Waste-to-energy plants keep household refuse in a pit beside the tipping floor. One driver mixes it, stacks it and feeds a furnace hopper, day and night. We need an overhead travelling crane with an orange-peel grab, supplied with its runway and columns. Twelve are sold a year.

The air is dusty, damp and corrosive, at 0 to 40 °C. Fitters must reach the bridge's electrical gear without a lift. The load must stay up if one hoist brake or a coupling fails. A second crane of the same span shares the runway.

The works cost of crane and grab should stay under €250,000. The maker is a heavy fabrication and machine shop. Foundries, forges, gear cutters, moulders, galvanisers and dealers in drives, hydraulics and controls supply it.

| Target or limit | Value |
|---|---|
| Load on hook, grab included | 8 t |
| Refuse in that load | 4 t |
| Rails apart; runway length | 13.8 m; 55 m |
| Columns: pitch; clear width between faces | 5 m; 14.4 m |
| Rail head over tipping floor | 7.95 m |
| Roof steel over rail head | 2.5 m |
| Open grab reaches below floor | 7 m |
| Closed, raised grab clears floor by | 3 m |
| Hook approach to either rail | 2.3 m or less |
| Open grab at the columns, hanging still | no contact |
| Hoist, trolley, bridge speed | 25, 35, 50 m/min or more |
| Empty grab closes in | 15 s or less |
| Force at each tine's tip | 14 kN or more |
| Girder sag under trolley and load | 18 mm or less |
| Crane with grab | 20 t or less |
| Supply | 400 V, 200 A |
| Walkway guard rail | ISO 14122-3, 1.1 m high |

## Design

**What the hook carries**

Of the 8 t, 4 t is refuse, so grab and oil may weigh 4 t. I allow 0.3 t for the hook block. Four rope falls then carry 8.3 × 9.81 / 4 = 20.4 kN each. With 3.7 t allowed for the trolley, it and its load come to 12 t.

With the hook 2.07 m from a rail, that carriage takes 85% of the 12 t, half of the bridge, and the walkway's overhang. I design for 80 kN on a wheel.

**Finding height in a low hall**

| Choice | Taken | Rejected | Why it loses |
|---|---|---|---|
| Bridge | two girders, trolley on top | one girder, trolley below | With the equaliser 0.4 m under the girder, the grab hangs 1.15 m lower. Closed tips clear the floor by 2.6 m; 3 m is asked. |
| Grab drive | hydraulic unit in the grab | rope-closed grab | A second winch adds about 1.2 t of bought motor, gearbox and brakes, against the cost aim. |
| Tines | a cylinder for each of six | one central ram | A lump under one tine stops all six. |
| Wheel bearings | bolted cartridges, set and dowelled | bores in the welded box | A carriage 4.6 m long would need a large boring mill. |

**Girders and runway**

Each girder is a box 800 mm deep, with 406 × 12.7 flanges and 7.9 mm webs. Its second moment is 2.2 × 10⁹ mm⁴. Half of 12 t at mid-span gives 59 × 13.8 / 4 = 204 kN m, or 37 MPa. Bending sag is 59,000 × 13,800³ / (48 × 210,000 × 2.2 × 10⁹) = 7 mm. I allow 11 mm with carriages and joints, so I build the girders straight and save the cambering.

A bearer under each trolley rail takes wheel loads to the diaphragms. At each end, ten M20 screws and two dowels join girder to carriage, and a ledge rests on the carriage's pad.

Runway beams are I-sections 343 mm deep. A like crane alongside can bring a second 80 kN wheel within 1.1 m. In a bay taken alone, that gives 80 × 4.45² / 10 = 158 kN m and 81 MPa. Packers level them on the corbels.

**A drum without welds**

The drum is 400 mm at the rope centre, 25 rope diameters. Half of the load pulls on it, so its torque is 8.3 × 9.81 / 2 × 0.2 = 8.1 kN m. The bought reducer is 31.5:1 and rated 16 kN m. The motor needs 258 N m before losses; 45 kW at 1480 rpm gives 290. Hook speed is 1480 / 31.5 × π × 0.4 / 2 = 29.5 m/min.

Two disc brakes of 800 N m each hold three times the load's torque. One acts at the motor, the other on the reducer's input shaft, so a broken coupling still leaves a brake on the load.

Twelve metres of lift take 19 turns a side, and over two stay on. The wall under the grooves is 27 mm: 20,400 / (18 × 27) = 42 MPa. The works' lathe cuts no helix with a round tool, so another shop turns the grooves to a radius of 0.53 × 16 = 8.5 mm; three flats would be harder on the rope. Cast hubs are screwed and dowelled into the tube, so no weld distorts it or turns under load.

The block's sheaves stand 250 mm apart. At the top of the lift the rope leans 2.6°, and the groove's lead adds 0.8°. At the equaliser's 340 mm the two would come to 4.9°.

**Wheels that run true in welded boxes**

Bridge wheels are 315 mm: 80,000 / (315 × 50.8) = 5 N/mm² on the rail, so the wheels are of heat-treated 42CrMo4. Whether the rail bears that day and night isn't shown; its steel has to be chosen by that sum. Each cartridge shifts on its screws until the wheel is in line, and is then reamed and dowelled. Treads are 58 mm on one rail, which guides, and 64 on the other, to take up span error.

Two 4 kW gearmotors push with 7.7 kN at 59 m/min. Less about 2.6 kN of rolling drag, 1.2% of the weight, that moves 22 t at 0.23 m/s². The trolley's two 1.5 kW drives give 4.3 kN at 40 m/min for 12 t. Torque arms end in rubber bushes, so a gearmotor can follow its axle. Flags slow and stop both motions before the buffers. They can't see the second crane, so each bridge needs a distance sensor that slows and stops it short of the other. The first flag slows a bridge 1.9 m before its buffers, so two like cranes that meet need 2 × 1.9 = 3.8 m between buffers, and more for the sensor's delay. The second crane's side and speed, and what the sensor aims at there, have to be settled before it can be chosen and placed.

**Closing on packed refuse**

A 100 mm bore at 180 bar pushes with 141 kN. Its lever is shortest, 234 mm, with the tine open. Less a tenth for friction, that gives 29.8 kN m, or 16 kN at a tip 1.83 m away. The 70 mm pivot pins run in greased bronze bushes.

Six cylinders of 400 mm stroke take 18.9 l. At 90 l/min they close in 12.6 s. The pump is power-regulated to suit 18.5 kW, so it slows at high pressure.

**What twelve a year allows**

No dies pay at this volume. Straight lengths and flat plates come first.

| Pieces | Material | Process and its demand |
|---|---|---|
| Girders, beams, frames | S355 | sawn flats and box section, welded; long members spliced |
| Ribs, girder end plates, tank ring and lid | S355 | plasma-cut, drilled |
| Wheels, axles, pins | 42CrMo4 | turned; seats ground |
| Sheaves | 42CrMo4 | sand-cast with draft, turned, hardened |
| Drum; its hubs | S355 tube; ductile iron | turned, the grooves by another shop; sand-cast and turned |
| Tines; their tips | S355; 450 HB wear steel | cut, rolled, welded; tips preheated |
| Walkway, guards | S235 | sawn, or laser-cut and bent |

Drives, cylinders, pump, bearings, hook, brakes, reel, grating and cabinets are bought.

**Power to a moving grab**

A conductor line feeds the bridge through a collector. Five cabinet doors face the walkway. A festoon with five carriers serves the trolley, and a motor-driven reel pays out the grab's cable. The hook is keyed against turning, so the cable can't twist. Hoses run from cylinder to cylinder round the grab.

**Building and reaching it**

Carriages get their wheel sets first, then the girders go between them. Cabinets, trolley, block and grab follow. With its cartridges drawn, a wheel drops out of the jacked-up carriage. A hatch in the grab reaches filler and filter.

The walkway's knee rail leaves 495 mm open under the handrail; 17 mm lower it would leave 512, and 500 is allowed. The isolator's lower strap is just above it. Fixed rails close the walkway's ends, since gearbox and buffer stand in the way there. Their knee rails are flats, welded square to the girder's web, and pass 22 mm over the gearmotors. The end gratings carry toe plates 100 mm high, with the carriage's side behind them. Beside the buffer no carriage stands behind, and 100 mm would leave 545 open under the knee rail; there the plate is 170 mm high and leaves 475.

**Check against the brief**

| Target | Verdict |
|---|---|
| 8 t, 4 t of refuse | 8 t met by calculation; 4 t of refuse has no margin, as grab and oil come to about 4 t; to be weighed, and any excess taken off the grab's plates |
| Span, runway, columns, rail height | met: 13.8 m; 55 m; 5 m pitch and 14.4 m clear; 7.95 m |
| Roof, 2.5 m | met: 2.23 m |
| Reach 7 m; clearance 3 m | met: 7.7 m; 3.8 m |
| Hook approach 2.3 m | met: 2.17 m at the stop flag, 2.07 m at the buffers |
| Clear of columns | met: about 0.2 m with the trolley at its buffers; a swinging grab can touch, so sway control for the travel drives has to be worked out |
| Speeds | met: 29, 40, 59 m/min against 25, 35, 50 |
| Closing, 15 s | met empty: 12.6 s |
| Tip force, 14 kN | met: 16 kN at the shortest lever; friction to be tested |
| Sag, 18 mm | 7 mm in bending, 11 allowed; to be tested |
| Mass, 20 t | about 18 t estimated: bridge 10, trolley 3.7, block 0.3, grab and oil 4; to be weighed (110 t with runway and columns) |
| Supply | met for this crane: 76 kW behind a 160 A breaker; its main motors draw 82 + 2 × 9 + 2 × 3.5 + 35 = 142 A of 200. A like crane on the same line would make it 284 A, so the buyer must say how the second one is fed |
| One brake or coupling failed | met: the brake that is left holds 800 N m against the load's 258 |
| Second crane on the runway | missed until each bridge has its distance sensor |
| Access to electrical gear | missed until the stair is added: a walkway runs along the cabinets, but nothing leads up to it |
| Guard rail | met: 1102 mm high, 495 mm open above the knee rail against 500, and both ends railed |
| Day and night | not shown: fatigue of girders and runway, and the life of rope, gears and bearings, need a sum with the buyer's cycles per hour |
| 0 to 40 °C | open: cabinets run 10 K warmer than the air, so their gear must be rated for 50 °C; the grab's oil has no cooler, and its heat is still to be calculated |
| Dust, damp and corrosion | paint, galvanised grating and sealed bearings; life to be tested |
| Cost | not costed; flat stock, bought drives, one winch and unbored carriages serve it. Suppliers' prices and shop hours must be added up against €250,000 before release |

A stair and a landing must come with the runway, beyond the end that the walkway faces, and lead to a gate in the front rail; where they clear both cranes has to be worked out, and they add cost. Other trade-offs remain. One valve feeds all six tines, so they close unevenly. Sealed wheel bearings are replaced, not regreased.

The model that follows has neither the stair with its landing and gate nor the distance sensor. Both hold up its release.

design.py (build123d, millimetres) builds the pieces and their assembly, and ends with product, the parts list, where each made piece names the folder of its shop programs. Part 1 of 6:

FILE: design.py
import math
from collections import defaultdict, namedtuple
from contextlib import contextmanager
from itertools import groupby, product as grid

from build123d import *


# Double-girder refuse crane, 8 t, with a six-tine electro-hydraulic grab.
# x runs along the girders and y along the hall. Heights count from the girders' underside.

RIGHT, BACK, UP = Vector(1, 0, 0), Vector(0, 1, 0), Vector(0, 0, 1)
LEFT, FRONT, DOWN = -RIGHT, -BACK, -UP
SIDES = (-1, 1)
ON_BASE = (Align.CENTER, Align.CENTER, Align.MIN)

Section = namedtuple("Section", "type w h wall r", defaults=(0, 0, 0))
Bore = namedtuple("Bore", "at along d depth tapped blind reamed", defaults=(False, False, False))
Key = namedtuple("Key", "w h length sunk edge")
Gearing = namedtuple("Gearing", "wheel lay_pinion lay_wheel pinion face wall hub bore journal nose")
Motor = namedtuple("Motor", "flange body length cowl shaft box")
Device = namedtuple("Device", "w h depth screw columns", defaults=((0,),))
Buffer = namedtuple("Buffer", "d long")


def sin(angle):
    return math.sin(math.radians(angle))


def cos(angle):
    return math.cos(math.radians(angle))


def tan(angle):
    return math.tan(math.radians(angle))


def polar(radius, angle, about=(0, 0)):
    return Vector(*about) + Vector(radius * cos(angle), radius * sin(angle))


def bores(points, d, thick, tapped=False):
    """Holes down through a plate that lies on z = 0."""
    return [Bore((x, y, thick), DOWN, d, thick, tapped) for x, y, *_ in points]


def reamed_bores(points, d, thick):
    return [hole._replace(reamed=True) for hole in bores(points, d, thick)]


def blind_taps(points, d, face, depth):
    return [Bore((x, y, face), DOWN, d, depth, True, True) for x, y, *_ in points]


def cross_bores(points, d, face, thick, tapped=False):
    """Holes through the wall of a bar that lies along z, from its face at y = face."""
    return [Bore((x, face, z), FRONT, d, thick, tapped) for x, z in points]


# ---- Stock and standards: plate and sections are inch sizes
INCH, TUBE_WALL = 25.4, 3.2
T3, T5, T6, T8, T10, T13, T16, T19, T25, T32 = 3.04, 4.76, 6.35, 7.94, 9.53, 12.7, 15.88, 19.05, 25.4, 31.75
PITCH = {3: 0.5, 6: 1, 8: 1.25, 10: 1.5, 12: 1.75, 16: 2, 20: 2.5, 22: 1.5, 24: 3, 45: 4.5}
CLEAR = {3: 3.2, 6: 6.6, 8: 9, 10: 11, 12: 13.5, 16: 17.5, 20: 22, 24: 26}
HEX_HEAD = {6: (10, 4), 8: (13, 5.3), 10: (16, 6.4), 12: (18, 7.5), 16: (24, 10), 20: (30, 12.5), 24: (36, 15)}  # ISO 4017
LEAD_IN, SLIP, PRESS, SHRINK, PIN_PLAY, WELD_GAP = 1, 0.04, 0.02, 0.09, 0.3, 0.2
RAIL = Section("rect", 2 * INCH, 1.5 * INCH)
SMALL_TUBE = Section("box", 2 * INCH, 2 * INCH, T5, 6)
TAPPED_TUBE = Section("box", 2 * INCH, 2 * INCH, T8, 10)
TOP_RAIL = Section("tube", 33.7, 33.7, 2.6)
KNEE_RAIL = Section("tube", 21.3, 21.3, 2)
STRAP = Section("rect", 2 * INCH, T10)
THIN_FLAT = Section("rect", 2 * INCH, T6)
LENGTHS = 3  # long members are butt-welded from lengths that the saw takes

# ---- Runway
HALL_HIGH = 8000  # over the tipping floor; the hoist reaches on into the pit
SPAN, RAIL_TOP = 13800, -50
BAY, BAYS, RUNWAY_Y = 5000, 11, 12000  # the runway ends at the far gable
RUNWAY_END = BAY * BAYS / 2
COLUMN_Y = [RUNWAY_Y - RUNWAY_END + BAY * k for k in range(BAYS + 1)]
COLUMN_WIDE, COLUMN_FACE, CORBEL_NOSE, CORBEL_HIGH, CORBEL_ROOT, SOCKET_X, SOCKET_Y = 400, 300, 200, 380, 600, 100, 110
CORBEL_SOCKETS = [Bore((a * SOCKET_X, b * SOCKET_Y, 0), DOWN, 20, 45, True) for a, b in grid(SIDES, SIDES)]
RUNWAY_FLANGE = Section("rect", 12 * INCH, T19)
RUNWAY_WEB = Section("rect", T13, 12 * INCH)
RUNWAY_SHIFT, PACKER_LONG, PLATE_WASHER = 10, 380, Section("rect", 3 * INCH, T10)  # a beam is lined up in wide holes and levelled by the choice of its packers
RUNWAY_FOOT_HOLES = cross_bores(grid((-SOCKET_X, SOCKET_X), (SOCKET_Y, BAY - SOCKET_Y)), 20 + 2 * RUNWAY_SHIFT, T19 / 2, T19)
PLATE_WASHER_HOLE = cross_bores([(0, PLATE_WASHER.w / 2)], CLEAR[20], T10 / 2, T10)
STIFFENER_WIDE, STIFFENER_CLIP, STIFFENER_Y = 135, 15, 30  # on the wall's side of the web, over each corbel
RUNWAY_TOP = RAIL_TOP - RAIL.h
RUNWAY_FOOT = RUNWAY_TOP - 2 * RUNWAY_FLANGE.h - RUNWAY_WEB.h
CORBEL_TOP = RUNWAY_FOOT - T10
RUNWAY_STOP, RUNWAY_STOP_HIGH = Section("box", 8 * INCH, 8 * INCH, T10, 19), 830
LINE_POST_PITCH, LINE_POST_HIGH, LINE_Z, LINE_STAY_Z = 1250, 1790, 1200, 700
LINE_W, LINE_H, LINE_LUG = 57, 88, 120
LINE_POST_HOLES = cross_bores([(0, LINE_Z + LINE_LUG - RUNWAY_FOOT)], 8, TAPPED_TUBE.h / 2, TAPPED_TUBE.wall, True)

# ---- Girders
GAUGE = 2500
GIRDER_FLANGE = Section("rect", 16 * INCH, T13)  # the girders are straight, without camber; trolley and load bend them by 11
GIRDER_WEB, WEB_MIDDLE = Section("rect", T8, 30.5 * INCH), 6000  # its splices lie clear of mid-span and of the flanges' splices
GIRDER_HIGH = GIRDER_WEB.h + 2 * GIRDER_FLANGE.h
WEB_GAP, DIAPHRAGM_HIGH, DIAPHRAGM_CLIP, DIAPHRAGM_PITCH, DIAPHRAGMS = 350, 725, 35, 1300, 10
RAIL_BEARER = Section("rect", T13, 6 * INCH)  # a web under the rail takes the wheel loads to the diaphragms
CARRIAGE = Section("box", 8 * INCH, 18 * INCH, T8, 16)
GIRDER_END = SPAN / 2 - CARRIAGE.w / 2 - T25 - T19
JOINT_WIDE, PAD_FOOT, PAD_HIGH = 560, 30, 410
JOINT_BOLTS = list(grid((-240, 240), range(85, 406, 80)))
END_PLATE_HOLES, JOINT_PAD_HOLES = bores(JOINT_BOLTS, CLEAR[20], T19), bores(JOINT_BOLTS, 20, T25, True)
DOWEL_D, DOWEL_LONG, DOWELS = 20, 40, [(-240, 125), (240, 365)]  # reamed through plate and pad once the bridge is square
END_PLATE_DOWELS, JOINT_PAD_DOWELS = (reamed_bores(DOWELS, DOWEL_D, thick) for thick in (T19, T25))
LEDGE, LEDGE_LONG = Section("rect", T19, 2 * INCH), 400  # it sets the girder's weight on the pad's top edge
GIRDER_GUSSET_LONG, GIRDER_GUSSET_Z = 400, 450
TROLLEY_STOP, TROLLEY_STOP_X, TROLLEY_STOP_HIGH = Section("box", 5 * INCH, 5 * INCH, T6, 12), 6390, 305
RAIL_BEARER_END = TROLLEY_STOP_X + TROLLEY_STOP.w

# ---- Wheel sets: bridge and trolley share axles, bearings and cartridges
WHEELBASE, BRIDGE_WHEEL_D, BRIDGE_BOX = 4000, 315, 600
TROLLEY_BASE, TROLLEY_WHEEL_D, TROLLEY_BOX = 2200, 250, 500
WHEEL_WIDE, WHEEL_FLANGE, TREAD_FILLET, TREAD_FLANK = 96, 18, 5, 10
GUIDE_TREAD, FLOAT_TREAD = 58, 64  # one rail guides; the wider treads on the other take up the error of the span
AXLE_D, AXLE_SHOULDER, JOURNAL_D, AXLE_END, DRIVE_D, DRIVE_END = 70, 72, 60, 109, 40, 255
BEARING_D, BEARING_WIDE, BEARING_LAND, END_FLOAT = 110, 34, 80, 0.4  # BS2-2212-2RS spherical roller bearing, sealed and greased for life
SHIM_BORE, SHIM = 90, 1.5  # DIN 988; picked thicker or thinner, to give the end float in the box as it is welded
CHEEK_FACE = CARRIAGE.w / 2
CARTRIDGE_D, CARTRIDGE_FLANGE, SPIGOT_D, CARTRIDGE_PCD, RELIEF_D, RELIEF = 210, 20, 136, 176, 98, 5.5
SEAT_DEEP = BEARING_WIDE + END_FLOAT + SHIM
SPIGOT_LONG = CHEEK_FACE - AXLE_SHOULDER
SPACER_LONG = AXLE_SHOULDER - WHEEL_WIDE / 2 - 0.1
WHEEL_KEY, DRIVE_KEY, DRIVE_KEY_AT = Key(20, 12, 80, 7.5, 0.7), Key(12, 8, 100, 5, 0.5), 196  # DIN 6885 A
CARTRIDGE_BOLTS = [polar(CARTRIDGE_PCD / 2, a) for a in (30, 150, 210, 330)]
CHEEK_SLOT = BEARING_D + 2  # with its cartridges drawn, a wheel drops out of the jacked-up box with its axle and bearings
CARTRIDGE_HOLES = bores(CARTRIDGE_BOLTS, CLEAR[12], CARTRIDGE_FLANGE)
CHEEK_OPENING = SPIGOT_D + 4  # a cartridge shifts in it and on its screws, until the wheel stands square and in line with the others
WHEEL_DOWEL_D, SHORT_DOWEL, WHEEL_DOWELS = 16, 32, [polar(CARTRIDGE_PCD / 2, a) for a in (0, 180)]  # they keep that setting, and carry the wheel's load
CARTRIDGE_DOWELS, CHEEK_DOWELS = (reamed_bores(WHEEL_DOWELS, WHEEL_DOWEL_D, thick) for thick in (CARTRIDGE_FLANGE, T13))
TORQUE_AT, TORQUE_EYE_D, TORQUE_EYE_LONG = (210, 80), 70, 49
TORQUE_BUSH_D, CORE_D, CORE_BORE, CORE_LONG = 50, 30, 16.5, 57  # the screw clamps only the core; the rubber lets the gearmotor follow its axle
CHEEK_HOLES = bores(CARTRIDGE_BOLTS, 12, T13, True) + bores([TORQUE_AT], CLEAR[16], T13) + CHEEK_DOWELS
AXLE_HOLE = Bore((0, 0, DRIVE_END), DOWN, 12, 26, True, True)
BRIDGE_AXLE_Z = RAIL_TOP + BRIDGE_WHEEL_D / 2
BOX_CAP, BUFFER_PLATE, RAIL_SWEEP = Section("rect", CARRIAGE.w, T13), Section("rect", CARRIAGE.w, T19), 20
BRIDGE_BUFFER, TROLLEY_BUFFER, BRIDGE_BUFFER_Z, TROLLEY_BUFFER_Z = Buffer(160, 240), Buffer(125, 190), 310, 150  # for 3 and 0.6 kJ each
BRIDGE_PLATE_HIGH = CARRIAGE.h - RAIL_TOP - RAIL_SWEEP
BRIDGE_BUFFER_HOLE = cross_bores([(0, BRIDGE_BUFFER_Z)], 16, T19 / 2, T19, True)
TROLLEY_BUFFER_HOLE = cross_bores([(0, TROLLEY_BUFFER_Z)], 16, T19 / 2, T19, True)

# ---- Bought drives: pitch radii of the two stages, and IEC frames 132, 90, 225 and 180
BRIDGE_GEARS = Gearing(160, 40, 160, 40, 45, 14, 60, DRIVE_D, 38, 150)
TROLLEY_GEARS = Gearing(98, 14, 76, 19, 45, 14, 60, DRIVE_D, 25, 100)
HOIST_GEARS = Gearing(322, 46, 270, 60, 120, 16, 140, 90, 60, 150)
BRIDGE_MOTOR, TROLLEY_MOTOR = Motor(300, 280, 230, 180, 38, 120), Motor(200, 180, 230, 160, 25, 100)
HOIST_MOTOR, PUMP_MOTOR = Motor(400, 470, 640, 300, 60, 220), Motor(430, 340, 480, 120, 48, 130)
GEARBOX_GAP, GEAR_ROOM = 36, 7

# ---- Walkway
WALK_FRONT, WALK_BACK, WALK_END = -2600, -1470, 6750
BRACKET, BRACKET_FRONT, BRACKET_BACK, BRACKET_PITCH = Section("channel", 3 * INCH, 2 * INCH, T6), -2660, -1050, 1500
BRACKET_X = [-6380, *(BRACKET_PITCH * (k - 3.5) for k in range(8)), 6380]
TOE_BOARD, STRINGER = Section("angle", 2 * INCH, 7 * INCH, T5), Section("angle", 2 * INCH, 2 * INCH, T5)
WALK_LENGTH = 2 * WALK_END / LENGTHS
TRIMMER_Y, TIE_X, CABINET_TIE_X = -1850, (-165, 500, 850, 1530, 5450, 6100), (-5500, -2500)
TRIMMER_LONG, HATCH_LONG = BRACKET_PITCH - BRACKET.h, BRACKET_X[-1] - BRACKET_X[-2] - BRACKET.h
CABINET_BEARER, CABINET_BEARER_Y = Section("channel", 15 * INCH, 1.5 * INCH, T5), -1750
BEARER_SHORT = CABINET_TIE_X[1] - BRACKET_X[2] - BRACKET.h / 2
POST, HANDRAIL_Z, KNEE_Z = Section("rect", T13, 2 * INCH), 1120, 597
POST_HIGH = HANDRAIL_Z - TOP_RAIL.h / 2
POST_X, POST_BOLTS = [x - (BRACKET.h + POST.w) / 2 for x in BRACKET_X], (-16, 16)
POST_HOLES = [Bore((-POST.w / 2, 0, BRACKET.w / 2 + z), RIGHT, CLEAR[10], POST.w) for z in POST_BOLTS]
BRACKET_HOLES = [Bore((x, 0, WALK_FRONT - POST.h / 2 - BRACKET_FRONT), BACK, CLEAR[10], BRACKET.wall) for x in POST_BOLTS]
RAIL_END, RAIL_END_HIGH = Section("box", T32, T32, TUBE_WALL, 4), 540
END_RAIL_X, END_KNEE_Z, FLANGE_EDGE = 6620, 684.5, -(GAUGE + GIRDER_FLANGE.w) / 2  # the rails across the walkway's ends pass over the gearmotors, to the front girder
PANELS, PANEL_LONG, PANEL_WIDE, PANEL_HIGH, PANEL_CELLS, PANEL_ROWS, PANEL_BAR = 7, 1440, 1114, 30, 42, 11, 3
WALK_MIDDLE, WALK_TOP = (WALK_FRONT + WALK_BACK) / 2, T5 + PANEL_HIGH
CELL = PANEL_LONG / PANEL_CELLS
PANEL_HOLES = bores([(s * 6.5 * CELL, -500) for s in SIDES], CLEAR[10], PANEL_HIGH)
END_CELLS, END_NOTCH, END_NOTCH_WIDE, FLOOR_TIE_X = 50, 140, 360, 6585  # the end panels reach the carriages, round the gearboxes
END_TOE_HIGH, END_TOE_TO, CORNER_TOE_HIGH, CORNER_TOE_LONG = 130, 510, 200, 320  # their toe plates are higher beside the buffers, where no carriage stands behind
END_SLOT, END_SLOT_FOOT = (275, 365), 80  # the festoon's cables leave through it
END_PANEL_HOLES = bores([(s * 10.5 * CELL, -500) for s in SIDES], CLEAR[10], PANEL_HIGH)
BOARD_LONG, BOARD_HIGH, BOARD_Z, BOARD_ROWS, BOARD_COLUMNS = 2000, 1000, 30, (40, 730), (-890, -450, 0, 450, 890)
BOARD_HOLES = bores([*grid(BOARD_COLUMNS[1:-1], BOARD_ROWS[:1]), *grid(BOARD_COLUMNS, BOARD_ROWS[1:])], CLEAR[8], T3)
BOARD_STRAP_HOLES = cross_bores([(0, x + BOARD_LONG / 2) for x in BOARD_COLUMNS], 8, T10 / 2, T10, True)
DATA_PLATE_WIDE, DATA_PLATE_HIGH, DATA_PLATE_X, DATA_PLATE_Z = 180, 230, 1225, 560
ISOLATOR, ISOLATOR_Z, ISOLATOR_STRAP, ISOLATOR_AT = Device(260, 450, 220, 8), 862, 590, 550
ISOLATOR_STRAP_HOLE = cross_bores([(0, ISOLATOR_AT)], 8, T10 / 2, T10, True)

# ---- Rear railing and festoon
REAR_Y, REAR_POST_HIGH, REAR_END = 1432, 1075, 6600
REAR_POST_X = (-6560, -4640, -2640, -640, 1360, 3360, 5350, 6560)
REAR_LENGTH = 2 * REAR_END / LENGTHS
KICK_PLATE, KICK_Z, REAR_KNEE_Z, CONDUIT_Z, CONDUIT_LONG = Section("rect", T5, 5 * INCH), 1040, 1500, 1790, 3240
REAR_BOARD_Z, REAR_END_HIGH = 810, 390
TRACK, TRACK_Y, TRACK_Z, TRACK_ARM = Section("channel", 3 * INCH, 1.5 * INCH, T5), 1800, 1780, 385
CARRIERS, CARRIER_WIDE, SADDLE_R, SADDLE_Z, LOOP_DEEP, ANCHOR_X = 5, 100, 85, -190, 850, -6400
CARRIER_LONG = 270  # over its buffers, which meet before the cables on two saddles do
CARRIER_HOLE = Bore((0, CARRIER_WIDE / 2, -58), FRONT, 10, 20, True)
CLAMP_ROOM, CLAMP_SCREW = 2, 45  # two screws bear on the track from below and draw the end clamp's jaws down on its flange
CLAMP_TAPS = [Bore((x, 0, -70), UP, 10, 70 - TRACK.w / 2 - CLAMP_ROOM, True) for x in (-80, 80)]
TOW_PIN_D, TOW_PIN_LONG, TOW_SLOT, TOW_SLOT_AT = 12, 40, 50, 45  # a towed carrier or collector floats 13 sideways and 19 up or down
TOW_GAP = (TOW_PIN_LONG - T13) / 2

# ---- Cabinets
DOOR_PITCH, DOOR_HIGH, DOOR_THICK, DOOR_GAP, DOOR_FOOT = 600, 1790, 20, 3, 200
CABINET_X, CABINET_Y, CABINET_DEEP, CABINET_HIGH, CABINET_WALL = -5400, -1930, 430, 2000, 2
HINGE_Z, LOCK_IN, LOCK_Z, CONTROL_Z = (400, 1100, 1750), 45, 1100, 1700
SUPPLY_CONTROLS, SWITCH_CONTROLS, STOP_CONTROL = {"Pilot lamp": -130, "Stop button": -20}, {"Breaker handle": 0}, {"Stop button": -70}
DOORS = [("Supply door", SUPPLY_CONTROLS), ("Switch door", SWITCH_CONTROLS), ("Right door", {}), ("Left door", {}), ("Control door", STOP_CONTROL)]
CABINETS = [("Supply cabinet", 0, 1), ("Hoist cabinet", 1, 2), ("Control cabinet", 3, 2)]  # first bay, bays
PLATE_Y, PLATE_Z, PLATE_WIDE, PLATE_HIGH, PLATE = 400, 1100, 490, 1600, T6
DUCT_Y, DUCT_Z, DUCT_WIDE, DUCT_HIGH = 220, 130, 360, 160
PLATE_FIXINGS, WASHER = bores(grid((-220, 220), (-775, 775)), 10, PLATE), 1.6  # ISO 273 coarse for M8, under ISO 7089 washers
PLATE_GRID = bores(grid((-180, -60, 60, 180), range(-700, 701, 200)), 6, PLATE, True)
PCB_LONG, PCB_WIDE, PCB_THICK, PCB_Z, STANDOFF = 120, 60, 1.6, -200, 10
PCB_HOLES = bores(grid((-55, 0, 55), (-25, 25)), CLEAR[3], PCB_THICK)
COILS = {"Horn": (-42, 0.5), "Open valve": (-28, 1.25), "Close valve": (-14, 1.25), "Trolley brakes": (14, 2), "Bridge brakes": (28, 3.4)}  # x, amperes
PCB_INPUT_Y, PCB_OUTPUT_Y, PCB_SUPPLY_AT = -24, 17, (46, -3)
PLATE_STUDS = bores([(h.at[0], h.at[1] + PCB_Z) for h in PCB_HOLES], 3, PLATE, True)
WIDE, NARROW, LUG_PLAY = (-180, 180), (-60, 60), 1
BREAKER, CONTACTOR, STARTER = Device(150, 200, 110, 6, NARROW), Device(150, 200, 150, 6, NARROW), Device(150, 200, 190, 6, NARROW)
HOIST_INVERTER, BRIDGE_INVERTER, TROLLEY_INVERTER = Device(390, 800, 300, 6, WIDE), Device(200, 400, 240, 6, NARROW), Device(150, 400, 190, 6, NARROW)
SUPPLY, SAFETY_RELAY, PLC, TERMINALS = Device(100, 200, 130, 6), Device(45, 200, 115, 6), Device(400, 200, 120, 6, WIDE), Device(400, 200, 55, 6, WIDE)
FUSE_BANK, CONTROL_FUSE = Device(400, 200, 130, 6, WIDE), Device(54, 200, 80, 6)
LANES, LANE_Z, FEED_AT = [PLATE_Y - 170 - 32 * k for k in range(6)], DUCT_Z - 55, (130, DUCT_Z + 10)
FEED_D, RESISTOR_CABLES = 40, (20, 12, 10)
LEFT_ENTRY = [(*FEED_AT, FEED_D), *((y, LANE_Z, d) for y, d in zip(LANES, (28, 24, 18, 8, 16)))]  # y, z, cable
RIGHT_ENTRY = [*((y, LANE_Z + 60, d) for y, d in zip(LANES, RESISTOR_CABLES)), (LANES[3], LANE_Z, 8), (LANES[5], LANE_Z, 16)]
BREAKER_SHAFT, HANDLE_TAIL, HANDLE_SOCKET, BEZEL_PEG = 8, 40, 22, 25
STAY, STAY_LONG, STAY_IN, STAY_AT = Section("angle", 3 * INCH, 3 * INCH, T8), 60, 60, 55
STAY_HOLE = [Bore((T8, STAY_AT, STAY_LONG / 2), LEFT, CLEAR[8], T8)]
EARTH_TAB_LONG, EARTH_TAB_X, EARTH_TAB_Z, LUG_THICK, LUG_LONG = 50, -2000, 300, 3.5, 40
EARTH_TAB_HOLE = cross_bores([(0, EARTH_TAB_LONG / 2)], 8, T10 / 2, T10, True)
RADIO, RADIO_STALK, RADIO_Z, HORN, HORN_Z, OUTSIDE_Y = Device(120, 220, 250, 6), 80, 1570, Device(110, 190, 90, 6), 1820, 360
RESISTOR_X, RESISTOR_LONG, RESISTOR_DEEP, RESISTOR_HIGH, RESISTOR_TIERS = -45 * CELL, 600, 400, 845, 7
GRILLE, FAN_WIDE, FAN_DEEP, FAN_Y, FAN_Z, OUTLET_Z, ENTRY_THICK = 320, 290, 90, 185, 1150, 1450, 10
FOOT_Y, FOOT_THICK = -32, 8  # the screws of cabinets and resistor pass through cells of the grating
MAST_Y, MAST_HIGH, FORK_LONG, COLLECTOR_WIDE = -500, 620, 200, 44
COLLECTOR_HOLE = Bore((COLLECTOR_WIDE / 2, 0, -70), LEFT, 10, 20, True)
SWITCH, SWITCH_HANGER = Device(60, 120, 70, 6, (-14, 14)), 240
SWITCH_HOLES = bores(grid(SWITCH.columns, [SWITCH.h / 2]), CLEAR[SWITCH.screw], 4)
FLAG, FLAG_LONG, RUNWAY_FLAG_LONG = Section("angle", 6 * INCH, 4 * INCH, T10), 50, 380
LEVER_CROSS, LEVER_CROSS_AT = 300, Vector(0, -98, 45)  # each flag that passes turns a travel switch's cross a quarter turn, where it stays
SWITCH_HANGER_HOLES = cross_bores(grid(SWITCH.columns, [20 + SWITCH.h]), SWITCH.screw, T10 / 2, T10, True)

# ---- Trolley: x counts from the hook
TROLLEY_X = -400
SIDE_BEAM, CROSS_BEAM, BEARER = Section("box", 8 * INCH, 12 * INCH, T6, 12), Section("box", 6 * INCH, 10 * INCH, T6, 12), Section("box", 6 * INCH, 8 * INCH, T6, 12)
TROLLEY_RAIL_TOP = GIRDER_HIGH + RAIL.h
TROLLEY_AXLE_Z = TROLLEY_RAIL_TOP + TROLLEY_WHEEL_D / 2
FRAME_FOOT = TROLLEY_RAIL_TOP + RAIL_SWEEP
FRAME_TOP = FRAME_FOOT + SIDE_BEAM.h
CROSS_X, BEARER_Y = 750, 680
CROSS_LONG, BEARER_LONG, EQUALISER_BEAM_LONG = GAUGE - SIDE_BEAM.w, 2 * CROSS_X - CROSS_BEAM.w, 2 * BEARER_Y - BEARER.w
SIDE_BEAM_HOLES = [Bore((SIDE_BEAM.w / 2, 0, z), LEFT, 50, SIDE_BEAM.wall) for z in (170, 660)]
GUARD_POST, GUARD_POST_HIGH, GUARD_POST_MITRE = Section("box", 2.5 * INCH, 2.5 * INCH, TUBE_WALL, 5), 990, 45
GUARD_POST_X, GUARD_POST_Y = (-770, -190, 620, 1210), -1308
END_TIE_X, END_TIE_Z = 1320, 1120
FENCE_POST, FENCE_POST_Y, FENCE_HIGH, FENCE_KNEE_Z = Section("box", 1.5 * INCH, 1.5 * INCH, TUBE_WALL, 4), (-860, 0, 860), 1230, 1500
TRAY_Z, TRAY_LONG, TRAY_HIGH, TRAY_LEDGE, SHEET_BEND, TRAY_CORNER = 620, 900, 100, 45, 4, 10
TRAY_IN, TRAY_OUT = CROSS_X + CROSS_BEAM.w / 2 + THIN_FLAT.h, END_TIE_X + SMALL_TUBE.w / 2
TRAY_WIDE, TRAY_HANGER = TRAY_OUT - TRAY_IN, 450
RETURN_LONG = TRAY_WIDE + THIN_FLAT.h - FENCE_POST.w  # across the open end of the single tray
BOX_STAND, BOX_STAND_HIGH, BOX_STAND_AT = Section("channel", 4 * INCH, 2 * INCH, T8), 880, (-150, -1210)
TROLLEY_BOX_SIZE, TROLLEY_BOX_Z = Device(380, 600, 180, 8), 550
BOX_STAND_HOLES = cross_bores([(0, TROLLEY_BOX_Z + s * TROLLEY_BOX_SIZE.h / 2) for s in SIDES], 8, T8, T8, True)
TOW_X, TOW_HIGH, TOW_DROP = 150, 900, Section("rect", 3 * INCH, T13)
TOW_ARM_LONG = TRACK_Y + CARRIER_WIDE / 2 + TOW_GAP - GAUGE / 2 + GUARD_POST.w / 2
TOW_DROP_FOOT = TRACK_Z + CARRIER_HOLE.at[2] - TOW_SLOT_AT
TOW_DROP_LONG = FRAME_TOP + TOW_HIGH + GUARD_POST.h + 10 - TOW_DROP_FOOT

# ---- Winch: reeved 4/2
LIFT, HEADROOM, FALLS, GRAB_CABLE_D = 12000, 250, 4, 24
ROPE_D, DRUM_D, SHEAVE_D, EQUALISER_D = 16, 400, 450, 340
DRUM_X = -(SHEAVE_D + DRUM_D) / 2
MOTOR_X = DRUM_X + sum(HOIST_GEARS[:4])
SHAFT_HEIGHT, MOTOR_FOOT, MOTOR_FEET = 225, 28, list(grid((-178, 178), (149, 460)))  # IEC 225 M
RISER = Section("box", 2 * INCH, 3 * INCH, T6, 8)
WINCH_BED = FRAME_TOP + RISER.h + T19
HOIST_Z = WINCH_BED + SHAFT_HEIGHT
DRUM_HALF, DRUM_BORE, DRUM_SEAT_D, DRUM_SEAT_DEEP = 495, 13 * INCH, 334, 14
DRUM_FLANGE_D, DRUM_FLANGE, DRUM_SPIGOT, DRUM_BOSS_D, DRUM_BOSS_LONG, DRUM_BOSS_FILLET = 470, 16, 12, 180, 120, 20
DRUM_PCD, DRUM_DOWEL_D, DRAFT = 358, 12, 3
DRUM_BOLTS, DRUM_DOWELS = ([polar(DRUM_PCD / 2, a) for a in angles] for angles in (range(0, 360, 30), range(45, 360, 90)))
DRUM_HUB_HOLES, DRUM_HUB_DOWELS = bores(DRUM_BOLTS, CLEAR[12], DRUM_FLANGE), reamed_bores(DRUM_DOWELS, DRUM_DOWEL_D, DRUM_FLANGE)
GROOVE_PITCH, GROOVE_DEEP, GROOVE_SEAT, GROOVES_FROM, GROOVES_TO = 18, 5, 8.5, 27, 441  # another shop turns the round seat, as the works' lathe cuts no helix with a round tool
DRUM_ROOT_D = DRUM_D - ROPE_D
DRUM_CREST_D, DRUM_PLAIN_D = DRUM_ROOT_D + 2 * GROOVE_DEEP, DRUM_ROOT_D - 1
ROPE_LEAVES, CLAMP_AT, CLAMP_ANGLES = 3 * GROOVE_PITCH, 474, (-15, 15)
ROPE_GUARD_X, ROPE_GUARD_LONG = (ROPE_D - SHEAVE_D) / 2 + 3, 840  # a bar beside the drum keeps slack rope in its groove
GUARD_BEAM_Z, GUARD_LEG_HIGH = FRAME_TOP - 40, 405
CLAMP_HOLES = [Bore(polar(DRUM_PLAIN_D / 2, a) + UP * CLAMP_AT, -polar(1, a), 12, math.ceil((DRUM_PLAIN_D - DRUM_BORE) / 2), True) for a in CLAMP_ANGLES]
DRUM_END_HOLES = [*CLAMP_HOLES, *blind_taps(DRUM_BOLTS, 12, DRUM_HALF, 24), *(Bore(at + UP * DRUM_HALF, DOWN, DRUM_DOWEL_D, 20, blind=True, reamed=True) for at in DRUM_DOWELS)]
DRUM_HOLES = [hole._replace(at=Vector(hole.at).rotate(Axis.X, turn), along=hole.along.rotate(Axis.X, turn)) for turn in (0, 180) for hole in DRUM_END_HOLES]
STUB_D, STUB_COLLAR_D, STUB_COLLAR, STUB_JOURNAL_D, DRUM_BEARING_WIDE = 115, 126, 12, 100, 46  # 22220 spherical roller bearing
STUB_FROM, STUB_SEAT_END, HUB_KEY = DRUM_HALF - DRUM_BOSS_LONG, DRUM_HALF + DRUM_FLANGE, Key(32, 18, 110, 11, 0.7)
HUB_KEY_AT = (STUB_FROM + STUB_SEAT_END) / 2
PLUMMER_WIDE, PLUMMER_BODY, PLUMMER_HEIGHT, PLUMMER_FOOT, PLUMMER_BOLTS = 110, 160, 112, 40, 320  # SNL 520, for M24
STUB_SHOULDER, STUB_END, DRIVE_STUB_END = BEARER_Y - DRUM_BEARING_WIDE / 2, BEARER_Y + PLUMMER_BODY / 2, 1070
REDUCER_FACE, DRUM_KEY, DRUM_KEY_AT = 790, Key(25, 14, 250, 9, 0.7), 930
STUB_HOLE = Bore((0, 0, DRIVE_STUB_END), DOWN, 12, 26, True, True)
NOSE_D, NOSE_LONG, SPINDLE_D, SPINDLE_PIN, LIMIT_LEGS = 30, 30, 12, 4, 36  # the limit switch's spindle is pinned in the tail stub's nose
NOSE_BORE = Bore((0, 0, STUB_END + NOSE_LONG), DOWN, SPINDLE_D, NOSE_LONG - 2)
NOSE_PIN_HOLE = Bore((0, NOSE_D / 2, STUB_END + NOSE_LONG / 2), FRONT, SPINDLE_PIN, NOSE_D)
FINAL_LIMIT_GAP, OVERRUN, LIMIT_ROD = 80, 240, 16  # so far past the rotary limit the block lifts the final limit's weight
MACHINE_PAD, MACHINE_PAD_LONG, MACHINE_PAD_BOLTS = Section("rect", 5 * INCH, T19), 480, 430
MACHINE_PAD_HOLES = cross_bores([(0, (MACHINE_PAD_LONG + s * MACHINE_PAD_BOLTS) / 2) for s in SIDES], 16, T19 / 2, T19, True)
TORQUE_BAR, TORQUE_BAR_X, TORQUE_FROM, TORQUE_LONG = Section("rect", 14 * INCH, T19), 545, 550, 670  # it carries the brake and the gearbox's torque arm
TORQUE_X, TORQUE_Y, TORQUE_ARM = 500, 960, 32
RUBBER_D, RUBBER_HIGH, RUBBER_SQUEEZED, SLEEVE_D, SLEEVE_HEAD = 100, 20, 17.5, 32, 14
SLEEVE_LONG = 2 * RUBBER_SQUEEZED + TORQUE_ARM
MOTOR_FACE, MOTOR_NOSE, BRAKE_DISC_D, BRAKE_DISC = -110, 140, 400, 20
MOTOR_BRAKE_Y, BRAKE_Y = -920, 720  # one disc lies under the motor's cowl; the second is keyed to the gearbox's input shaft
BRAKE_FEET, BRAKE_LEVER_X, BRAKE_LEVER, BRAKE_JAWS, BRAKE_HIGH, THRUSTER_X, THRUSTER_D = list(grid((260, 370), (-135, 135))), 222, 32, 128, 660, 335, 110
COWL_GLANDS, GLAND_HIGH = [(-85, 60), (-25, 60)], 24
TERMINAL_BOX_ANGLE = 160
TORQUE_BAR_HOLES = cross_bores([(TORQUE_BAR_X - MOTOR_X - x, BRAKE_Y + y - TORQUE_FROM) for x, y in BRAKE_FEET], 16, T19 / 2, T19, True)
TORQUE_BOLT = cross_bores([(TORQUE_BAR_X - TORQUE_X, TORQUE_Y - TORQUE_FROM)], 20, T19 / 2, T19, True)
DECK_X, DECK_Y, DECK_TONGUE = (-20, 730), (-735, 280), (365, -1095)  # the tongue carries the brake beside the cowl
RISER_X, SHORT_RISER_X, PAD_RISER_PITCH = (400, 690), 45, 64
RISER_LONG, SHORT_RISER_LONG = TORQUE_FROM + TORQUE_LONG - DECK_TONGUE[1], -2 * DECK_Y[0]
SHIELD_WIDE, SHIELD_HIGH, SHIELD_FOOT, SHIELD_Y = 500, 440, 35, (MOTOR_FACE + 5, REDUCER_FACE - 5)  # over couplings, brake disc and shaft
SHIELD_NOTCH_X, SHIELD_NOTCH_Y, SHIELD_STEP_Y, SHIELD_STEP = 125, BRAKE_Y - 70, BRAKE_Y - 175, 45  # round the brake's levers and base
SHIELD_BOLTS = [(s * (SHIELD_WIDE / 2 + 20), y) for s, y in grid(SIDES, (-50, 240))]
DECK_HOLES = bores([(MOTOR_X + x, MOTOR_FACE - y) for x, y in MOTOR_FEET], 16, T19, True)
DECK_BRAKE_HOLES = bores([(MOTOR_X + x, MOTOR_BRAKE_Y + y) for x, y in BRAKE_FEET], 16, T19, True)
DECK_EARTH = bores([(0, DECK_Y[0] + 22)], 8, T19, True)
DECK_TAPS = bores([(MOTOR_X - x, y) for x, y in SHIELD_BOLTS], 8, T19, True)
SHAFT_D, SHAFT_KEY, SHAFT_KEY_IN, COUPLING_WEB = HOIST_MOTOR.shaft, Key(18, 11, 70, 7, 0.5), 50, 10
SHAFT_BAR, SHAFT_SEAT = 2.5 * INCH, 120
SHAFT_FROM = MOTOR_FACE + MOTOR_NOSE + COUPLING_WEB
SHAFT_LONG = REDUCER_FACE - MOTOR_NOSE - COUPLING_WEB - SHAFT_FROM
REEL_X, REEL_Y, REEL_HEIGHT, REEL_CASE_D, REEL_CORE_D, SPOOL_FROM, SPOOL_TO = 1020, -1208, 280, 460, 450, 310, 610
EYE_WIDE, HANGER_DROP, LUG_HIGH, HANGER_PAD_LONG = 200, 195, 110, 400  # the pad also keeps the rope on the equaliser

# ---- Hook block
BLOCK_Z = -480
SHEAVE_PITCH = 250  # closer than the equaliser's falls, so that the rope meets the drum at a small fleet angle
SHEAVE_WIDE, SHEAVE_RIM, SHEAVE_FLANK, SHEAVE_SEAT = 48, 20, 22.5, 8.5
SHEAVE_PIN_D, SHEAVE_BEARING_D, SHEAVE_BEARING_WIDE, OUTER_RING_WIDE = 70, 110, 54, 53  # SL04 5014 PP
SHEAVE_HUB, HUB_RECESS_D, SNAP_BORE, SNAP_D, SNAP_THICK = 43, 124, 107, 117, 2.5  # the hub lies between the bearing's two snap rings
SHEAVE_WEB, SHEAVE_BOSS_D, UNDER_GROOVE, WEB_FILLET, WEB_HOLES = 16, 160, 16, 6, 6
SHEAVE_BORE, SNAP_AT = SHEAVE_BEARING_D - 3 * PRESS, (SHEAVE_HUB / 2, -SHEAVE_HUB / 2 - SNAP_THICK)
INNER_RING_D, SHEAVE_STACK = 84, SHEAVE_BEARING_WIDE + 2 * T3  # a spacer on each side of the inner ring
EYE_GAP = SHEAVE_STACK + 1
BLOCK_INSIDE = (SHEAVE_PITCH - SHEAVE_STACK) / 2 - T13
COVER_Y = (SHEAVE_PITCH + SHEAVE_STACK) / 2
COVER_D, COVER_RIM, RIM_THICK, SKIRT_ARC, HOOD_ARC = 530, 57, T13, 220, 90  # under half a rope's diameter from the sheave
BLOCK_OUTLINE = [(140, -325), (245, -215), (255, 130), (110, 280)]
BLOCK_AXLE_D, CAP_D, CAP_THICK = 82, 130, 16
BLOCK_AXLE_END = COVER_Y + T5 - 1
BLOCK_AXLE_HOLES = [Bore((0, 0, s * BLOCK_AXLE_END), DOWN * s, 20, 36, True, True) for s in SIDES]
BLOCK_SIDE, BLOCK_SIDE_AT = Section("rect", 7 * INCH, T19), (232, 25)
BLOCK_SIDE_HOLE = cross_bores([(0, BLOCK_INSIDE)], 20, T19 / 2, T19, True)
CROSSHEAD_Z, CROSSHEAD_D, CROSSHEAD_THICK, CROSSHEAD_FLAT, TRUNNION_D = -240, 110, 86, 110, 60
SHANK_D, HOOK_SEAT_D, HOOK_BAR, HOOK_DROP = 45, 90, 70, 195  # DIN 15401 number 5
HOOK_COLLAR = 80
COLLAR_SEAT = HOOK_COLLAR + 1  # it keys the hook, which must not swivel and twist the grab's cable, and so has no thrust bearing
BLOCK_PLATE_WIDE, BLOCK_PLATE_HIGH, BLOCK_PLATE_Z = 150, 75, -175
LINK_BAR, LINK_WIDE = 36, 120
TYRE_D, TYRE_BORE, TYRE_WIDE = 570, 330, 165

# ---- Grab: r from its axis, z from the top of its lid
GRAB_Z, TINES, TINE_RANGE = -1440, 6, 70
LID_D, LID_BOLTS = 980, [polar(440, a) for a in range(15, 360, 30)]
LID_HOLES, LID_FLANGE_HOLES = bores(LID_BOLTS, CLEAR[20], T32), bores(LID_BOLTS, 20, T25, True)
CABLE_GRIP_AT, CABLE_GRIP_HIGH, CABLE_GRIP_FEET = Vector(370, 0), 190, [(-22, 62), (22, 62)]
CABLE_GRIP_TAPS = blind_taps([CABLE_GRIP_AT + Vector(foot) for foot in CABLE_GRIP_FEET], 10, T32, 20)
BODY_D, BODY_HIGH, BODY_SEAM = 762, 1234, 30
BODY_BORE, BODY_TOP = BODY_D - 2 * T10, -T32 - T25
FILTER_ANGLE, HATCH_ARC, HATCH_FOOT, HATCH_HIGH, HATCH_LAP = 150, 24, -770, 480, 35  # over filler and filter
GRAB_PLATE_ANGLE, GRAB_PLATE_ARC, GRAB_PLATE_FOOT, GRAB_PLATE_HIGH = 210, 20, -400, 100
BODY_WINDOWS = [(270, 26, -730, 90), (270, 8, -490, 60), (90, 26, -560, 350), (GRAB_PLATE_ANGLE, 20, -700, 130),
                (FILTER_ANGLE, HATCH_ARC - 3, HATCH_FOOT + HATCH_LAP, HATCH_HIGH - 2 * HATCH_LAP)]  # angle, arc, foot, height
HATCH_HOLES = [Bore(polar(BODY_D / 2 + T3, HATCH_ARC / 2) + UP * z, polar(-1, HATCH_ARC / 2), CLEAR[8], T3 + 1) for z in (HATCH_LAP / 2, HATCH_HIGH - HATCH_LAP / 2)]
HATCH_TAPS = [Bore(polar(BODY_D / 2, FILTER_ANGLE) + UP * (HATCH_FOOT + hole.at.Z), polar(-1, FILTER_ANGLE), 8, T10 + 1, True) for hole in HATCH_HOLES]
GRAB_BOX, GRAB_BOX_Z = Device(170, 320, 120, 8), -460
GRAB_BOX_HOLES = [Bore((0, -BODY_D / 2, GRAB_BOX_Z + s * GRAB_BOX.h / 2), BACK, 8, T10 + 1, True) for s in SIDES]
FOOT_RING_D, FOOT_RING_BORE, RIB_FOOT = 880, 640, -1385
RIB_GAP, RIB_SHOULDER, RIB_KNEE, RIB_TOE = 7.5 * INCH, Vector(575, BODY_TOP), Vector(820, -940), Vector(580, RIB_FOOT)
RIB, RIB_KNEE_R, HOSE_HOLE_D, HOSE_HOLE_AT = T16, 300, 84, (86, 78)  # along the cylinder and out from it
RIB_ROOT = math.sqrt(BODY_D**2 - RIB_GAP**2) / 2
RIB_SLOPE = math.degrees(math.atan2((RIB_KNEE - RIB_SHOULDER).Y, (RIB_KNEE - RIB_SHOULDER).X))
PIVOT, ANCHOR = Vector(500, -1270), Vector(470, -190)
LEVER = polar(356, 63)
CYLINDER_SHUT = (PIVOT + LEVER - ANCHOR).length
CYLINDER_WAY = (PIVOT + LEVER - ANCHOR).normalized()
STROKE = (PIVOT + LEVER.rotate(Axis.Z, -TINE_RANGE) - ANCHOR).length - CYLINDER_SHUT
CYLINDER_BORE, CYLINDER_D, ROD_D, CYLINDER_EYE_D, PISTON, PISTON_AT = 100, 120, 63, 90, 80, 110
PORT_OUT, PORTS, PORT_BLOCK, HOSE_D = 80, (70, 110), 70, 28
PIVOT_D, CYLINDER_PIN_D, PIN_HEAD, KEEPER_SLOT = 70, 50, 13, 8
KEEPER, KEEPER_LONG, KEEPER_BOLTS = Section("rect", T32, T6), 96, 60
KEEPER_HOLES = cross_bores([(0, (KEEPER_LONG + s * KEEPER_BOLTS) / 2) for s in SIDES], CLEAR[10], T6 / 2, T6)
BOSS_D, BOSS_SPIGOT_D, BOSS_COLLAR, BOSS_FLOAT = 150, 128, 12, 2
BUSH_D, BUSH_LONG, BUSH_FLANGE_D, BUSH_FLANGE = 80, 70, 95, 7.5  # ISO 4379 F
FORK_FILL = RIB_GAP - 2
HUB_D, HUB_LONG = 150, FORK_FILL - 2 * BUSH_FLANGE
GUARD, GUARD_FROM, GUARD_LONG, GUARD_BOLTS = Section("channel", RIB_GAP, 2.75 * INCH, T10), 290, 325, [(50, 48), (275, 48)]  # flanges and screws
GUARD_HOLES = [Bore((s * RIB_GAP / 2, inward, along), LEFT * s, 10, GUARD.wall, True) for s in SIDES for along, inward in GUARD_BOLTS]
TANK_Z, TANK_BORE, TANK_LID_D, GASKET, GASKET_SQUEEZED = -802, 640, 730, 3, 2.4
DRAIN = Bore((0, BODY_D / 2, TANK_Z + 7), FRONT, 12, T10 + 1)
OIL_DRAIN, PLUG_THREAD, PLUG_COLLAR, PLUG_SEAL = bores([(0, 0)], 22, T13, True), 14, 27, 1.5  # DIN 910, up inside the foot ring
TANK_BOLTS, PUMP_BOLTS = [polar(343, a) for a in range(15, 360, 30)], [polar(197, a) for a in range(45, 360, 90)]
PUMP_HOLE_D, BELL_FLANGE, FILTER_D, FILTER_AT, SENSOR_AT, VALVE_AT = 250, 9, 80, polar(270, FILTER_ANGLE), polar(270, 300), polar(270, 90)
VALVE_BOLTS, FILTER_BOLTS = [VALVE_AT + RIGHT * 125 * s for s in SIDES], [polar(68 * s, FILTER_ANGLE + 90, FILTER_AT) for s in SIDES]
TANK_RING_HOLES, TANK_EARTH = blind_taps(TANK_BOLTS, 12, T32, 19), blind_taps([polar(270, 240)], 8, T32, 12)  # no screw hole reaches the oil
TANK_LID_HOLES = bores(TANK_BOLTS, CLEAR[12], T32)
TANK_LID_TAPS = [*blind_taps([*PUMP_BOLTS, *VALVE_BOLTS, *FILTER_BOLTS], 12, T32, 17), *TANK_EARTH, *bores([SENSOR_AT], 20, T32, True)]

# ---- Tine, drawn open about its pivot
SHELL_CENTRE, SHELL_R, SHELL_FROM, SHELL_TO, SHELL_STRAIGHT = (705, -210), 935, 84, -9, 610
SHELL_ROOT, SHELL_WIDE, SHELL_POINT = 6 * INCH, 780, 70
SHELL, SPINE = T8, T25  # thicknesses
SHELL_INSIDE = SHELL_R - SHELL
ELBOW = polar(SHELL_INSIDE, SHELL_FROM, SHELL_CENTRE)
ARM_ANGLE, ARM_BELLY, ARM_LOBE, ARM_KINK, ARM_TAPER, ARM_BEND = 28, 100, 75, 650, 8, 30
ARM_PLATE, BACK_FROM, BELLY_FROM = Section("rect", SHELL_ROOT, T10), 420, 60
ARM_END, ARM_TOP, _ = ELBOW.rotate(Axis.Z, -ARM_ANGLE)
ARM_INSIDE = SHELL_ROOT / 2 - T13
ARM_NOSE = (ARM_INSIDE - SPINE / 2 - ARM_BEND * (1 - cos(ARM_TAPER))) / sin(ARM_TAPER)
ARM_LEVER = LEVER.rotate(Axis.Z, -ARM_ANGLE)
THROAT = [(1000, 265), (1290, 105), (1385, -70), (1412, -260)]
TIP_FROM, TIP_TO, TIP_HEEL, TIP_POINT = 440, 690, 115, 30
GUSSET_AT, GUSSET_WIDE, GUSSET_DEEP, GUSSET_TOE = 10, 345, 195, 12


def keeper_offset(d):
    return d / 2 - KEEPER_SLOT + KEEPER.w / 2 + 0.3


def keeper_bores(d, centre, angle, thick):
    """The tapped holes of a keeper that lies toward angle from its pin."""
    middle = polar(keeper_offset(d), angle, centre)
    return bores([polar(s * KEEPER_BOLTS / 2, angle + 90, middle) for s in SIDES], 10, thick, True)


ANCHOR_KEEPER, LEVER_KEEPER = 90, -90
RIB_HOLES = [*bores([ANCHOR, PIVOT + LEVER], CYLINDER_PIN_D, RIB), *keeper_bores(CYLINDER_PIN_D, ANCHOR, ANCHOR_KEEPER, RIB),
             *bores([polar(inward, RIB_SLOPE - 90, polar(GUARD_FROM + along, RIB_SLOPE, RIB_SHOULDER)) for along, inward in GUARD_BOLTS], CLEAR[10], RIB)]
BOSS_HOLES = keeper_bores(PIVOT_D, (0, 0), 90, RIB + BOSS_COLLAR)
EYE_HOLES = keeper_bores(SHEAVE_PIN_D, (0, 0), 90, T13)
LEVER_HOLE = bores([ARM_LEVER], CYLINDER_PIN_D, T13)
ARM_HOLES = LEVER_HOLE + keeper_bores(CYLINDER_PIN_D, ARM_LEVER, LEVER_KEEPER, T13)
PIVOT_GRIP, ANCHOR_GRIP, LEVER_GRIP, EYE_GRIP = RIB_GAP + 2 * (RIB + BOSS_COLLAR), RIB_GAP + 2 * RIB, SHELL_ROOT, EYE_GAP + 2 * T13
GREASEWAY = cross_bores([(0, 0)], 6, HUB_D / 2, (HUB_D - BUSH_D) / 2 + 1, True)  # feeds the chamber between a hub's two bushes
HOOK_Z = BLOCK_Z + CROSSHEAD_Z - CROSSHEAD_THICK / 2
LINK_LONG = HOOK_Z - HOOK_DROP - HOOK_SEAT_D / 2 - GRAB_Z - LUG_HIGH


# ======== Features that many pieces share


def outline(section):
    """The sketch of a stock section."""
    kind, w, h, wall, r = section
    with BuildSketch() as sketch:
        if kind == "rect":
            Rectangle(w, h)
        elif kind == "tube":
            Circle(w / 2)
            Circle(w / 2 - wall, mode=Mode.SUBTRACT)
        elif kind == "box":
            RectangleRounded(w, h, r)
            RectangleRounded(w - 2 * wall, h - 2 * wall, r - wall, mode=Mode.SUBTRACT)
        elif kind == "angle":
            Polygon((0, 0), (w, 0), (w, wall), (wall, wall), (wall, h), (0, h), align=None)
        else:
            Rectangle(w, h, align=(Align.CENTER, Align.MIN))
            with Locations((0, wall)):
                Rectangle(w - 2 * wall, h, align=(Align.CENTER, Align.MIN), mode=Mode.SUBTRACT)
    return sketch.sketch


def polygon(points, plane=Plane.XY):
    with BuildSketch(plane) as sketch:
        with BuildLine():
            Polyline(*points, close=True)
        make_face()
    return sketch.sketch


def spin(points, mode=Mode.ADD):
    """Revolves a half section of (r, z) points about z."""
    revolve(polygon(points, Plane.XZ), Axis.Z, mode=mode)


def block(x, y, z, mode=Mode.ADD):
    """A box between pairs of limits."""
    with Locations(tuple(sum(pair) / 2 for pair in (x, y, z))):
        Box(*(abs(b - a) for a, b in (x, y, z)), mode=mode)


def about(size, middle=0):
    return middle - size / 2, middle + size / 2


def rod(d, start, way, length, mode=Mode.ADD):
    with Locations(Plane(Vector(start), z_dir=way)):
        Cylinder(d / 2, length, align=ON_BASE, mode=mode)


def drill(holes):
    """Threads stand at their major diameter; a blind one has three pitches of core hole under it. A blind reamed hole ends in the drill's cone."""
    for (d, depth, threaded, blind, reamed), alike in groupby(holes, lambda hole: hole[2:]):
        with Locations(*(Plane(Vector(hole.at), z_dir=hole.along) for hole in alike)):
            Cylinder(d / 2, depth, align=ON_BASE, mode=Mode.SUBTRACT)
            if threaded and blind:
                Cylinder((d - PITCH[d]) / 2, depth + 3 * PITCH[d], align=ON_BASE, mode=Mode.SUBTRACT)
            if reamed and blind:
                with Locations((0, 0, depth)):
                    Cone(d / 2, 0, d / 2 / tan(59), align=ON_BASE, mode=Mode.SUBTRACT)


def stepped(start, *steps):
    """Half section of a shaft of (diameter, end) steps, with a lead-in at each end."""
    points, z = [(0, start)], start
    for d, end in steps:
        points += [(d / 2, z), (d / 2, end)]
        z = end
    first, last = points[1][0], points[-1][0]
    return [points[0], (first - LEAD_IN, start), (first, start + LEAD_IN), *points[2:-1], (last, z - LEAD_IN), (last - LEAD_IN, z), (0, z)]

def ring(bore, d, start, end, edge=LEAD_IN):
    """Half section of a ring with its four edges broken."""
    a, b = bore / 2, d / 2
    return [(a, start + edge), (a + edge, start), (b - edge, start), (b, start + edge), (b, end - edge), (b - edge, end), (a + edge, end), (a, end - edge)]


def key_seat(key, d, z):
    """The floor of a key's seat, on the +x side of a shaft along z."""
    return Plane((d / 2 - key.sunk, 0, z), x_dir=UP, z_dir=RIGHT)


def key_shape(key, d, z, mode):
    with BuildSketch(key_seat(key, d, z)) as sketch:
        SlotOverall(key.length, key.w)
    extrude(sketch.sketch, key.h, mode=mode)


def keyway_top(key, d):
    return d / 2 - key.sunk + key.h + 0.4


def keyway(key, d, z):
    block((0, keyway_top(key, d)), about(key.w), z, Mode.SUBTRACT)


def recess(root, flat, corner, flank, top):
    """Cuts a tread or rope groove about z = 0: a flat, two fillets and two flanks."""
    centre = Vector(root + corner, flat / 2)
    tangent = polar(corner, 90 + flank, centre)
    lip = polar((top + 1 - tangent.X) / cos(flank), flank, tangent)
    with BuildSketch(Plane.XZ) as sketch:
        with BuildLine():
            ThreePointArc((root, flat / 2), polar(corner, 150, centre), tangent)
            Polyline(tangent, lip, (lip.X, 0), (root, 0), *([(root, flat / 2)] if flat else []))
        make_face()
        mirror(about=Plane.XZ)
    revolve(sketch.sketch, Axis.Z, mode=Mode.SUBTRACT)


def sawn(section, length, holes=()):
    """A length of stock along z, with its drilled holes."""
    with BuildPart() as part:
        extrude(outline(section), length)
        drill(holes)
    return part.part


def disc(d, bore, thick, holes=()):
    with BuildPart() as part:
        with BuildSketch():
            Circle(d / 2)
            if bore:
                Circle(bore / 2, mode=Mode.SUBTRACT)
        extrude(amount=thick)
        drill(holes)
    return part.part


# ======== Lengths of stock


def make_runway_foot():
    return sawn(RUNWAY_FLANGE, BAY, RUNWAY_FOOT_HOLES)


def make_runway_flange():
    return sawn(RUNWAY_FLANGE, BAY)


def make_runway_web():
    return sawn(RUNWAY_WEB, BAY)


def make_runway_rail():
    return sawn(RAIL, BAY)


def make_runway_stop():
    return sawn(RUNWAY_STOP, RUNWAY_STOP_HIGH)


def make_line_post():
    return sawn(TAPPED_TUBE, LINE_POST_HIGH, LINE_POST_HOLES)


def make_line_stay():
    return sawn(THIN_FLAT, BAY)


def make_switch_flag():
    return sawn(FLAG, FLAG_LONG)


def make_runway_flag():
    return sawn(STRAP, RUNWAY_FLAG_LONG)


def make_plate_washer():
    return sawn(PLATE_WASHER, PLATE_WASHER.w, PLATE_WASHER_HOLE)


def make_shear_ledge():
    return sawn(LEDGE, LEDGE_LONG)


def make_girder_flange():
    return sawn(GIRDER_FLANGE, 2 * GIRDER_END / LENGTHS)


def make_girder_web():
    return sawn(GIRDER_WEB, WEB_MIDDLE)


def make_girder_end_web():
    return sawn(GIRDER_WEB, GIRDER_END - WEB_MIDDLE / 2)


def make_trolley_rail():
    return sawn(RAIL, 2 * TROLLEY_STOP_X / LENGTHS)


def make_rail_bearer():
    return sawn(RAIL_BEARER, 2 * RAIL_BEARER_END / LENGTHS)


def make_trolley_stop():
    return sawn(TROLLEY_STOP, TROLLEY_STOP_HIGH)


def make_carriage_beam():
    return sawn(CARRIAGE, WHEELBASE - BRIDGE_BOX)


def make_bridge_cap():
    return sawn(BOX_CAP, BRIDGE_BOX)


def make_bridge_buffer_plate():
    return sawn(BUFFER_PLATE, BRIDGE_PLATE_HIGH, BRIDGE_BUFFER_HOLE)


def make_collector_mast():
    return sawn(SMALL_TUBE, MAST_HIGH)


def make_walkway_bracket():
    return sawn(BRACKET, BRACKET_BACK - BRACKET_FRONT, BRACKET_HOLES)


def make_toe_board():
    return sawn(TOE_BOARD, WALK_LENGTH)


def make_stringer():
    return sawn(STRINGER, WALK_LENGTH)


def make_trimmer():
    return sawn(BRACKET, TRIMMER_LONG)


def make_hatch_trimmer():
    return sawn(BRACKET, HATCH_LONG)


def make_cross_tie():
    return sawn(STRINGER, TRIMMER_Y - WALK_FRONT)


def make_cabinet_tie():
    return sawn(STRINGER, WALK_BACK - WALK_FRONT)


def make_floor_tie():
    return sawn(STRINGER, WALK_BACK - WALK_FRONT)


def make_cabinet_bearer():
    return sawn(CABINET_BEARER, TRIMMER_LONG)


def make_short_cabinet_bearer():
    return sawn(CABINET_BEARER, BEARER_SHORT)


def make_railing_post():
    return sawn(POST, BRACKET.w + POST_HIGH, POST_HOLES)


def make_handrail():
    return sawn(TOP_RAIL, WALK_LENGTH)


def make_knee_rail():
    return sawn(KNEE_RAIL, WALK_LENGTH)


def make_railing_end():
    return sawn(RAIL_END, RAIL_END_HIGH)


def make_end_handrail():
    """Its front end is coped to the walkway's handrail."""
    return sawn(TOP_RAIL, FLANGE_EDGE - WALK_FRONT + RAIL_END.h / 2, cross_bores([(0, 0)], TOP_RAIL.w + WELD_GAP, TOP_RAIL.w, 2 * TOP_RAIL.w))


def make_end_post():
    return sawn(POST, HANDRAIL_Z + TOP_RAIL.w / 2 - GIRDER_HIGH)


def make_end_knee_rail():
    return sawn(STRAP, FRONT_WEB - WALK_FRONT)


def make_rear_railing_end():
    return sawn(RAIL_END, REAR_END_HIGH)


def make_board_strap():
    return sawn(STRAP, BOARD_LONG, BOARD_STRAP_HOLES)


def make_isolator_strap():
    return sawn(STRAP, ISOLATOR_STRAP, ISOLATOR_STRAP_HOLE)


def make_cabinet_stay():
    return sawn(STAY, STAY_LONG, STAY_HOLE)


def make_earth_tab():
    return sawn(STRAP, EARTH_TAB_LONG, EARTH_TAB_HOLE)


def make_switch_hanger():
    return sawn(STRAP, SWITCH_HANGER, SWITCH_HANGER_HOLES)


def make_rear_post():
    return sawn(SMALL_TUBE, REAR_POST_HIGH)


def make_kick_plate():
    return sawn(KICK_PLATE, REAR_LENGTH)


def make_conduit():
    return sawn(KNEE_RAIL, CONDUIT_LONG)


def make_track_arm():
    return sawn(SMALL_TUBE, TRACK_ARM)


def make_festoon_track():
    return sawn(TRACK, REAR_LENGTH)


def make_side_beam():
    return sawn(SIDE_BEAM, TROLLEY_BASE - TROLLEY_BOX, SIDE_BEAM_HOLES)


def make_trolley_cap():
    return sawn(BOX_CAP, TROLLEY_BOX)


def make_trolley_buffer_plate():
    return sawn(BUFFER_PLATE, SIDE_BEAM.h, TROLLEY_BUFFER_HOLE)


def make_cross_beam():
    return sawn(CROSS_BEAM, CROSS_LONG)


def make_drum_bearer():
    return sawn(BEARER, BEARER_LONG)


def make_equaliser_beam():
    return sawn(BEARER, EQUALISER_BEAM_LONG)


def make_hanger_pad():
    return sawn(MACHINE_PAD, HANGER_PAD_LONG)


def make_guard_beam():
    return sawn(SMALL_TUBE, EQUALISER_BEAM_LONG)


def make_guard_leg():
    return sawn(STRAP, GUARD_LEG_HIGH)


def make_rope_guard():
    return sawn(TOP_RAIL, ROPE_GUARD_LONG)


def make_long_riser():
    return sawn(RISER, RISER_LONG)


def make_short_riser():
    return sawn(RISER, SHORT_RISER_LONG)


def make_pad_riser():
    return sawn(RISER, MACHINE_PAD_LONG)


def make_machine_pad():
    return sawn(MACHINE_PAD, MACHINE_PAD_LONG, MACHINE_PAD_HOLES)


def make_torque_bar():
    return sawn(TORQUE_BAR, TORQUE_LONG, TORQUE_BAR_HOLES + TORQUE_BOLT)
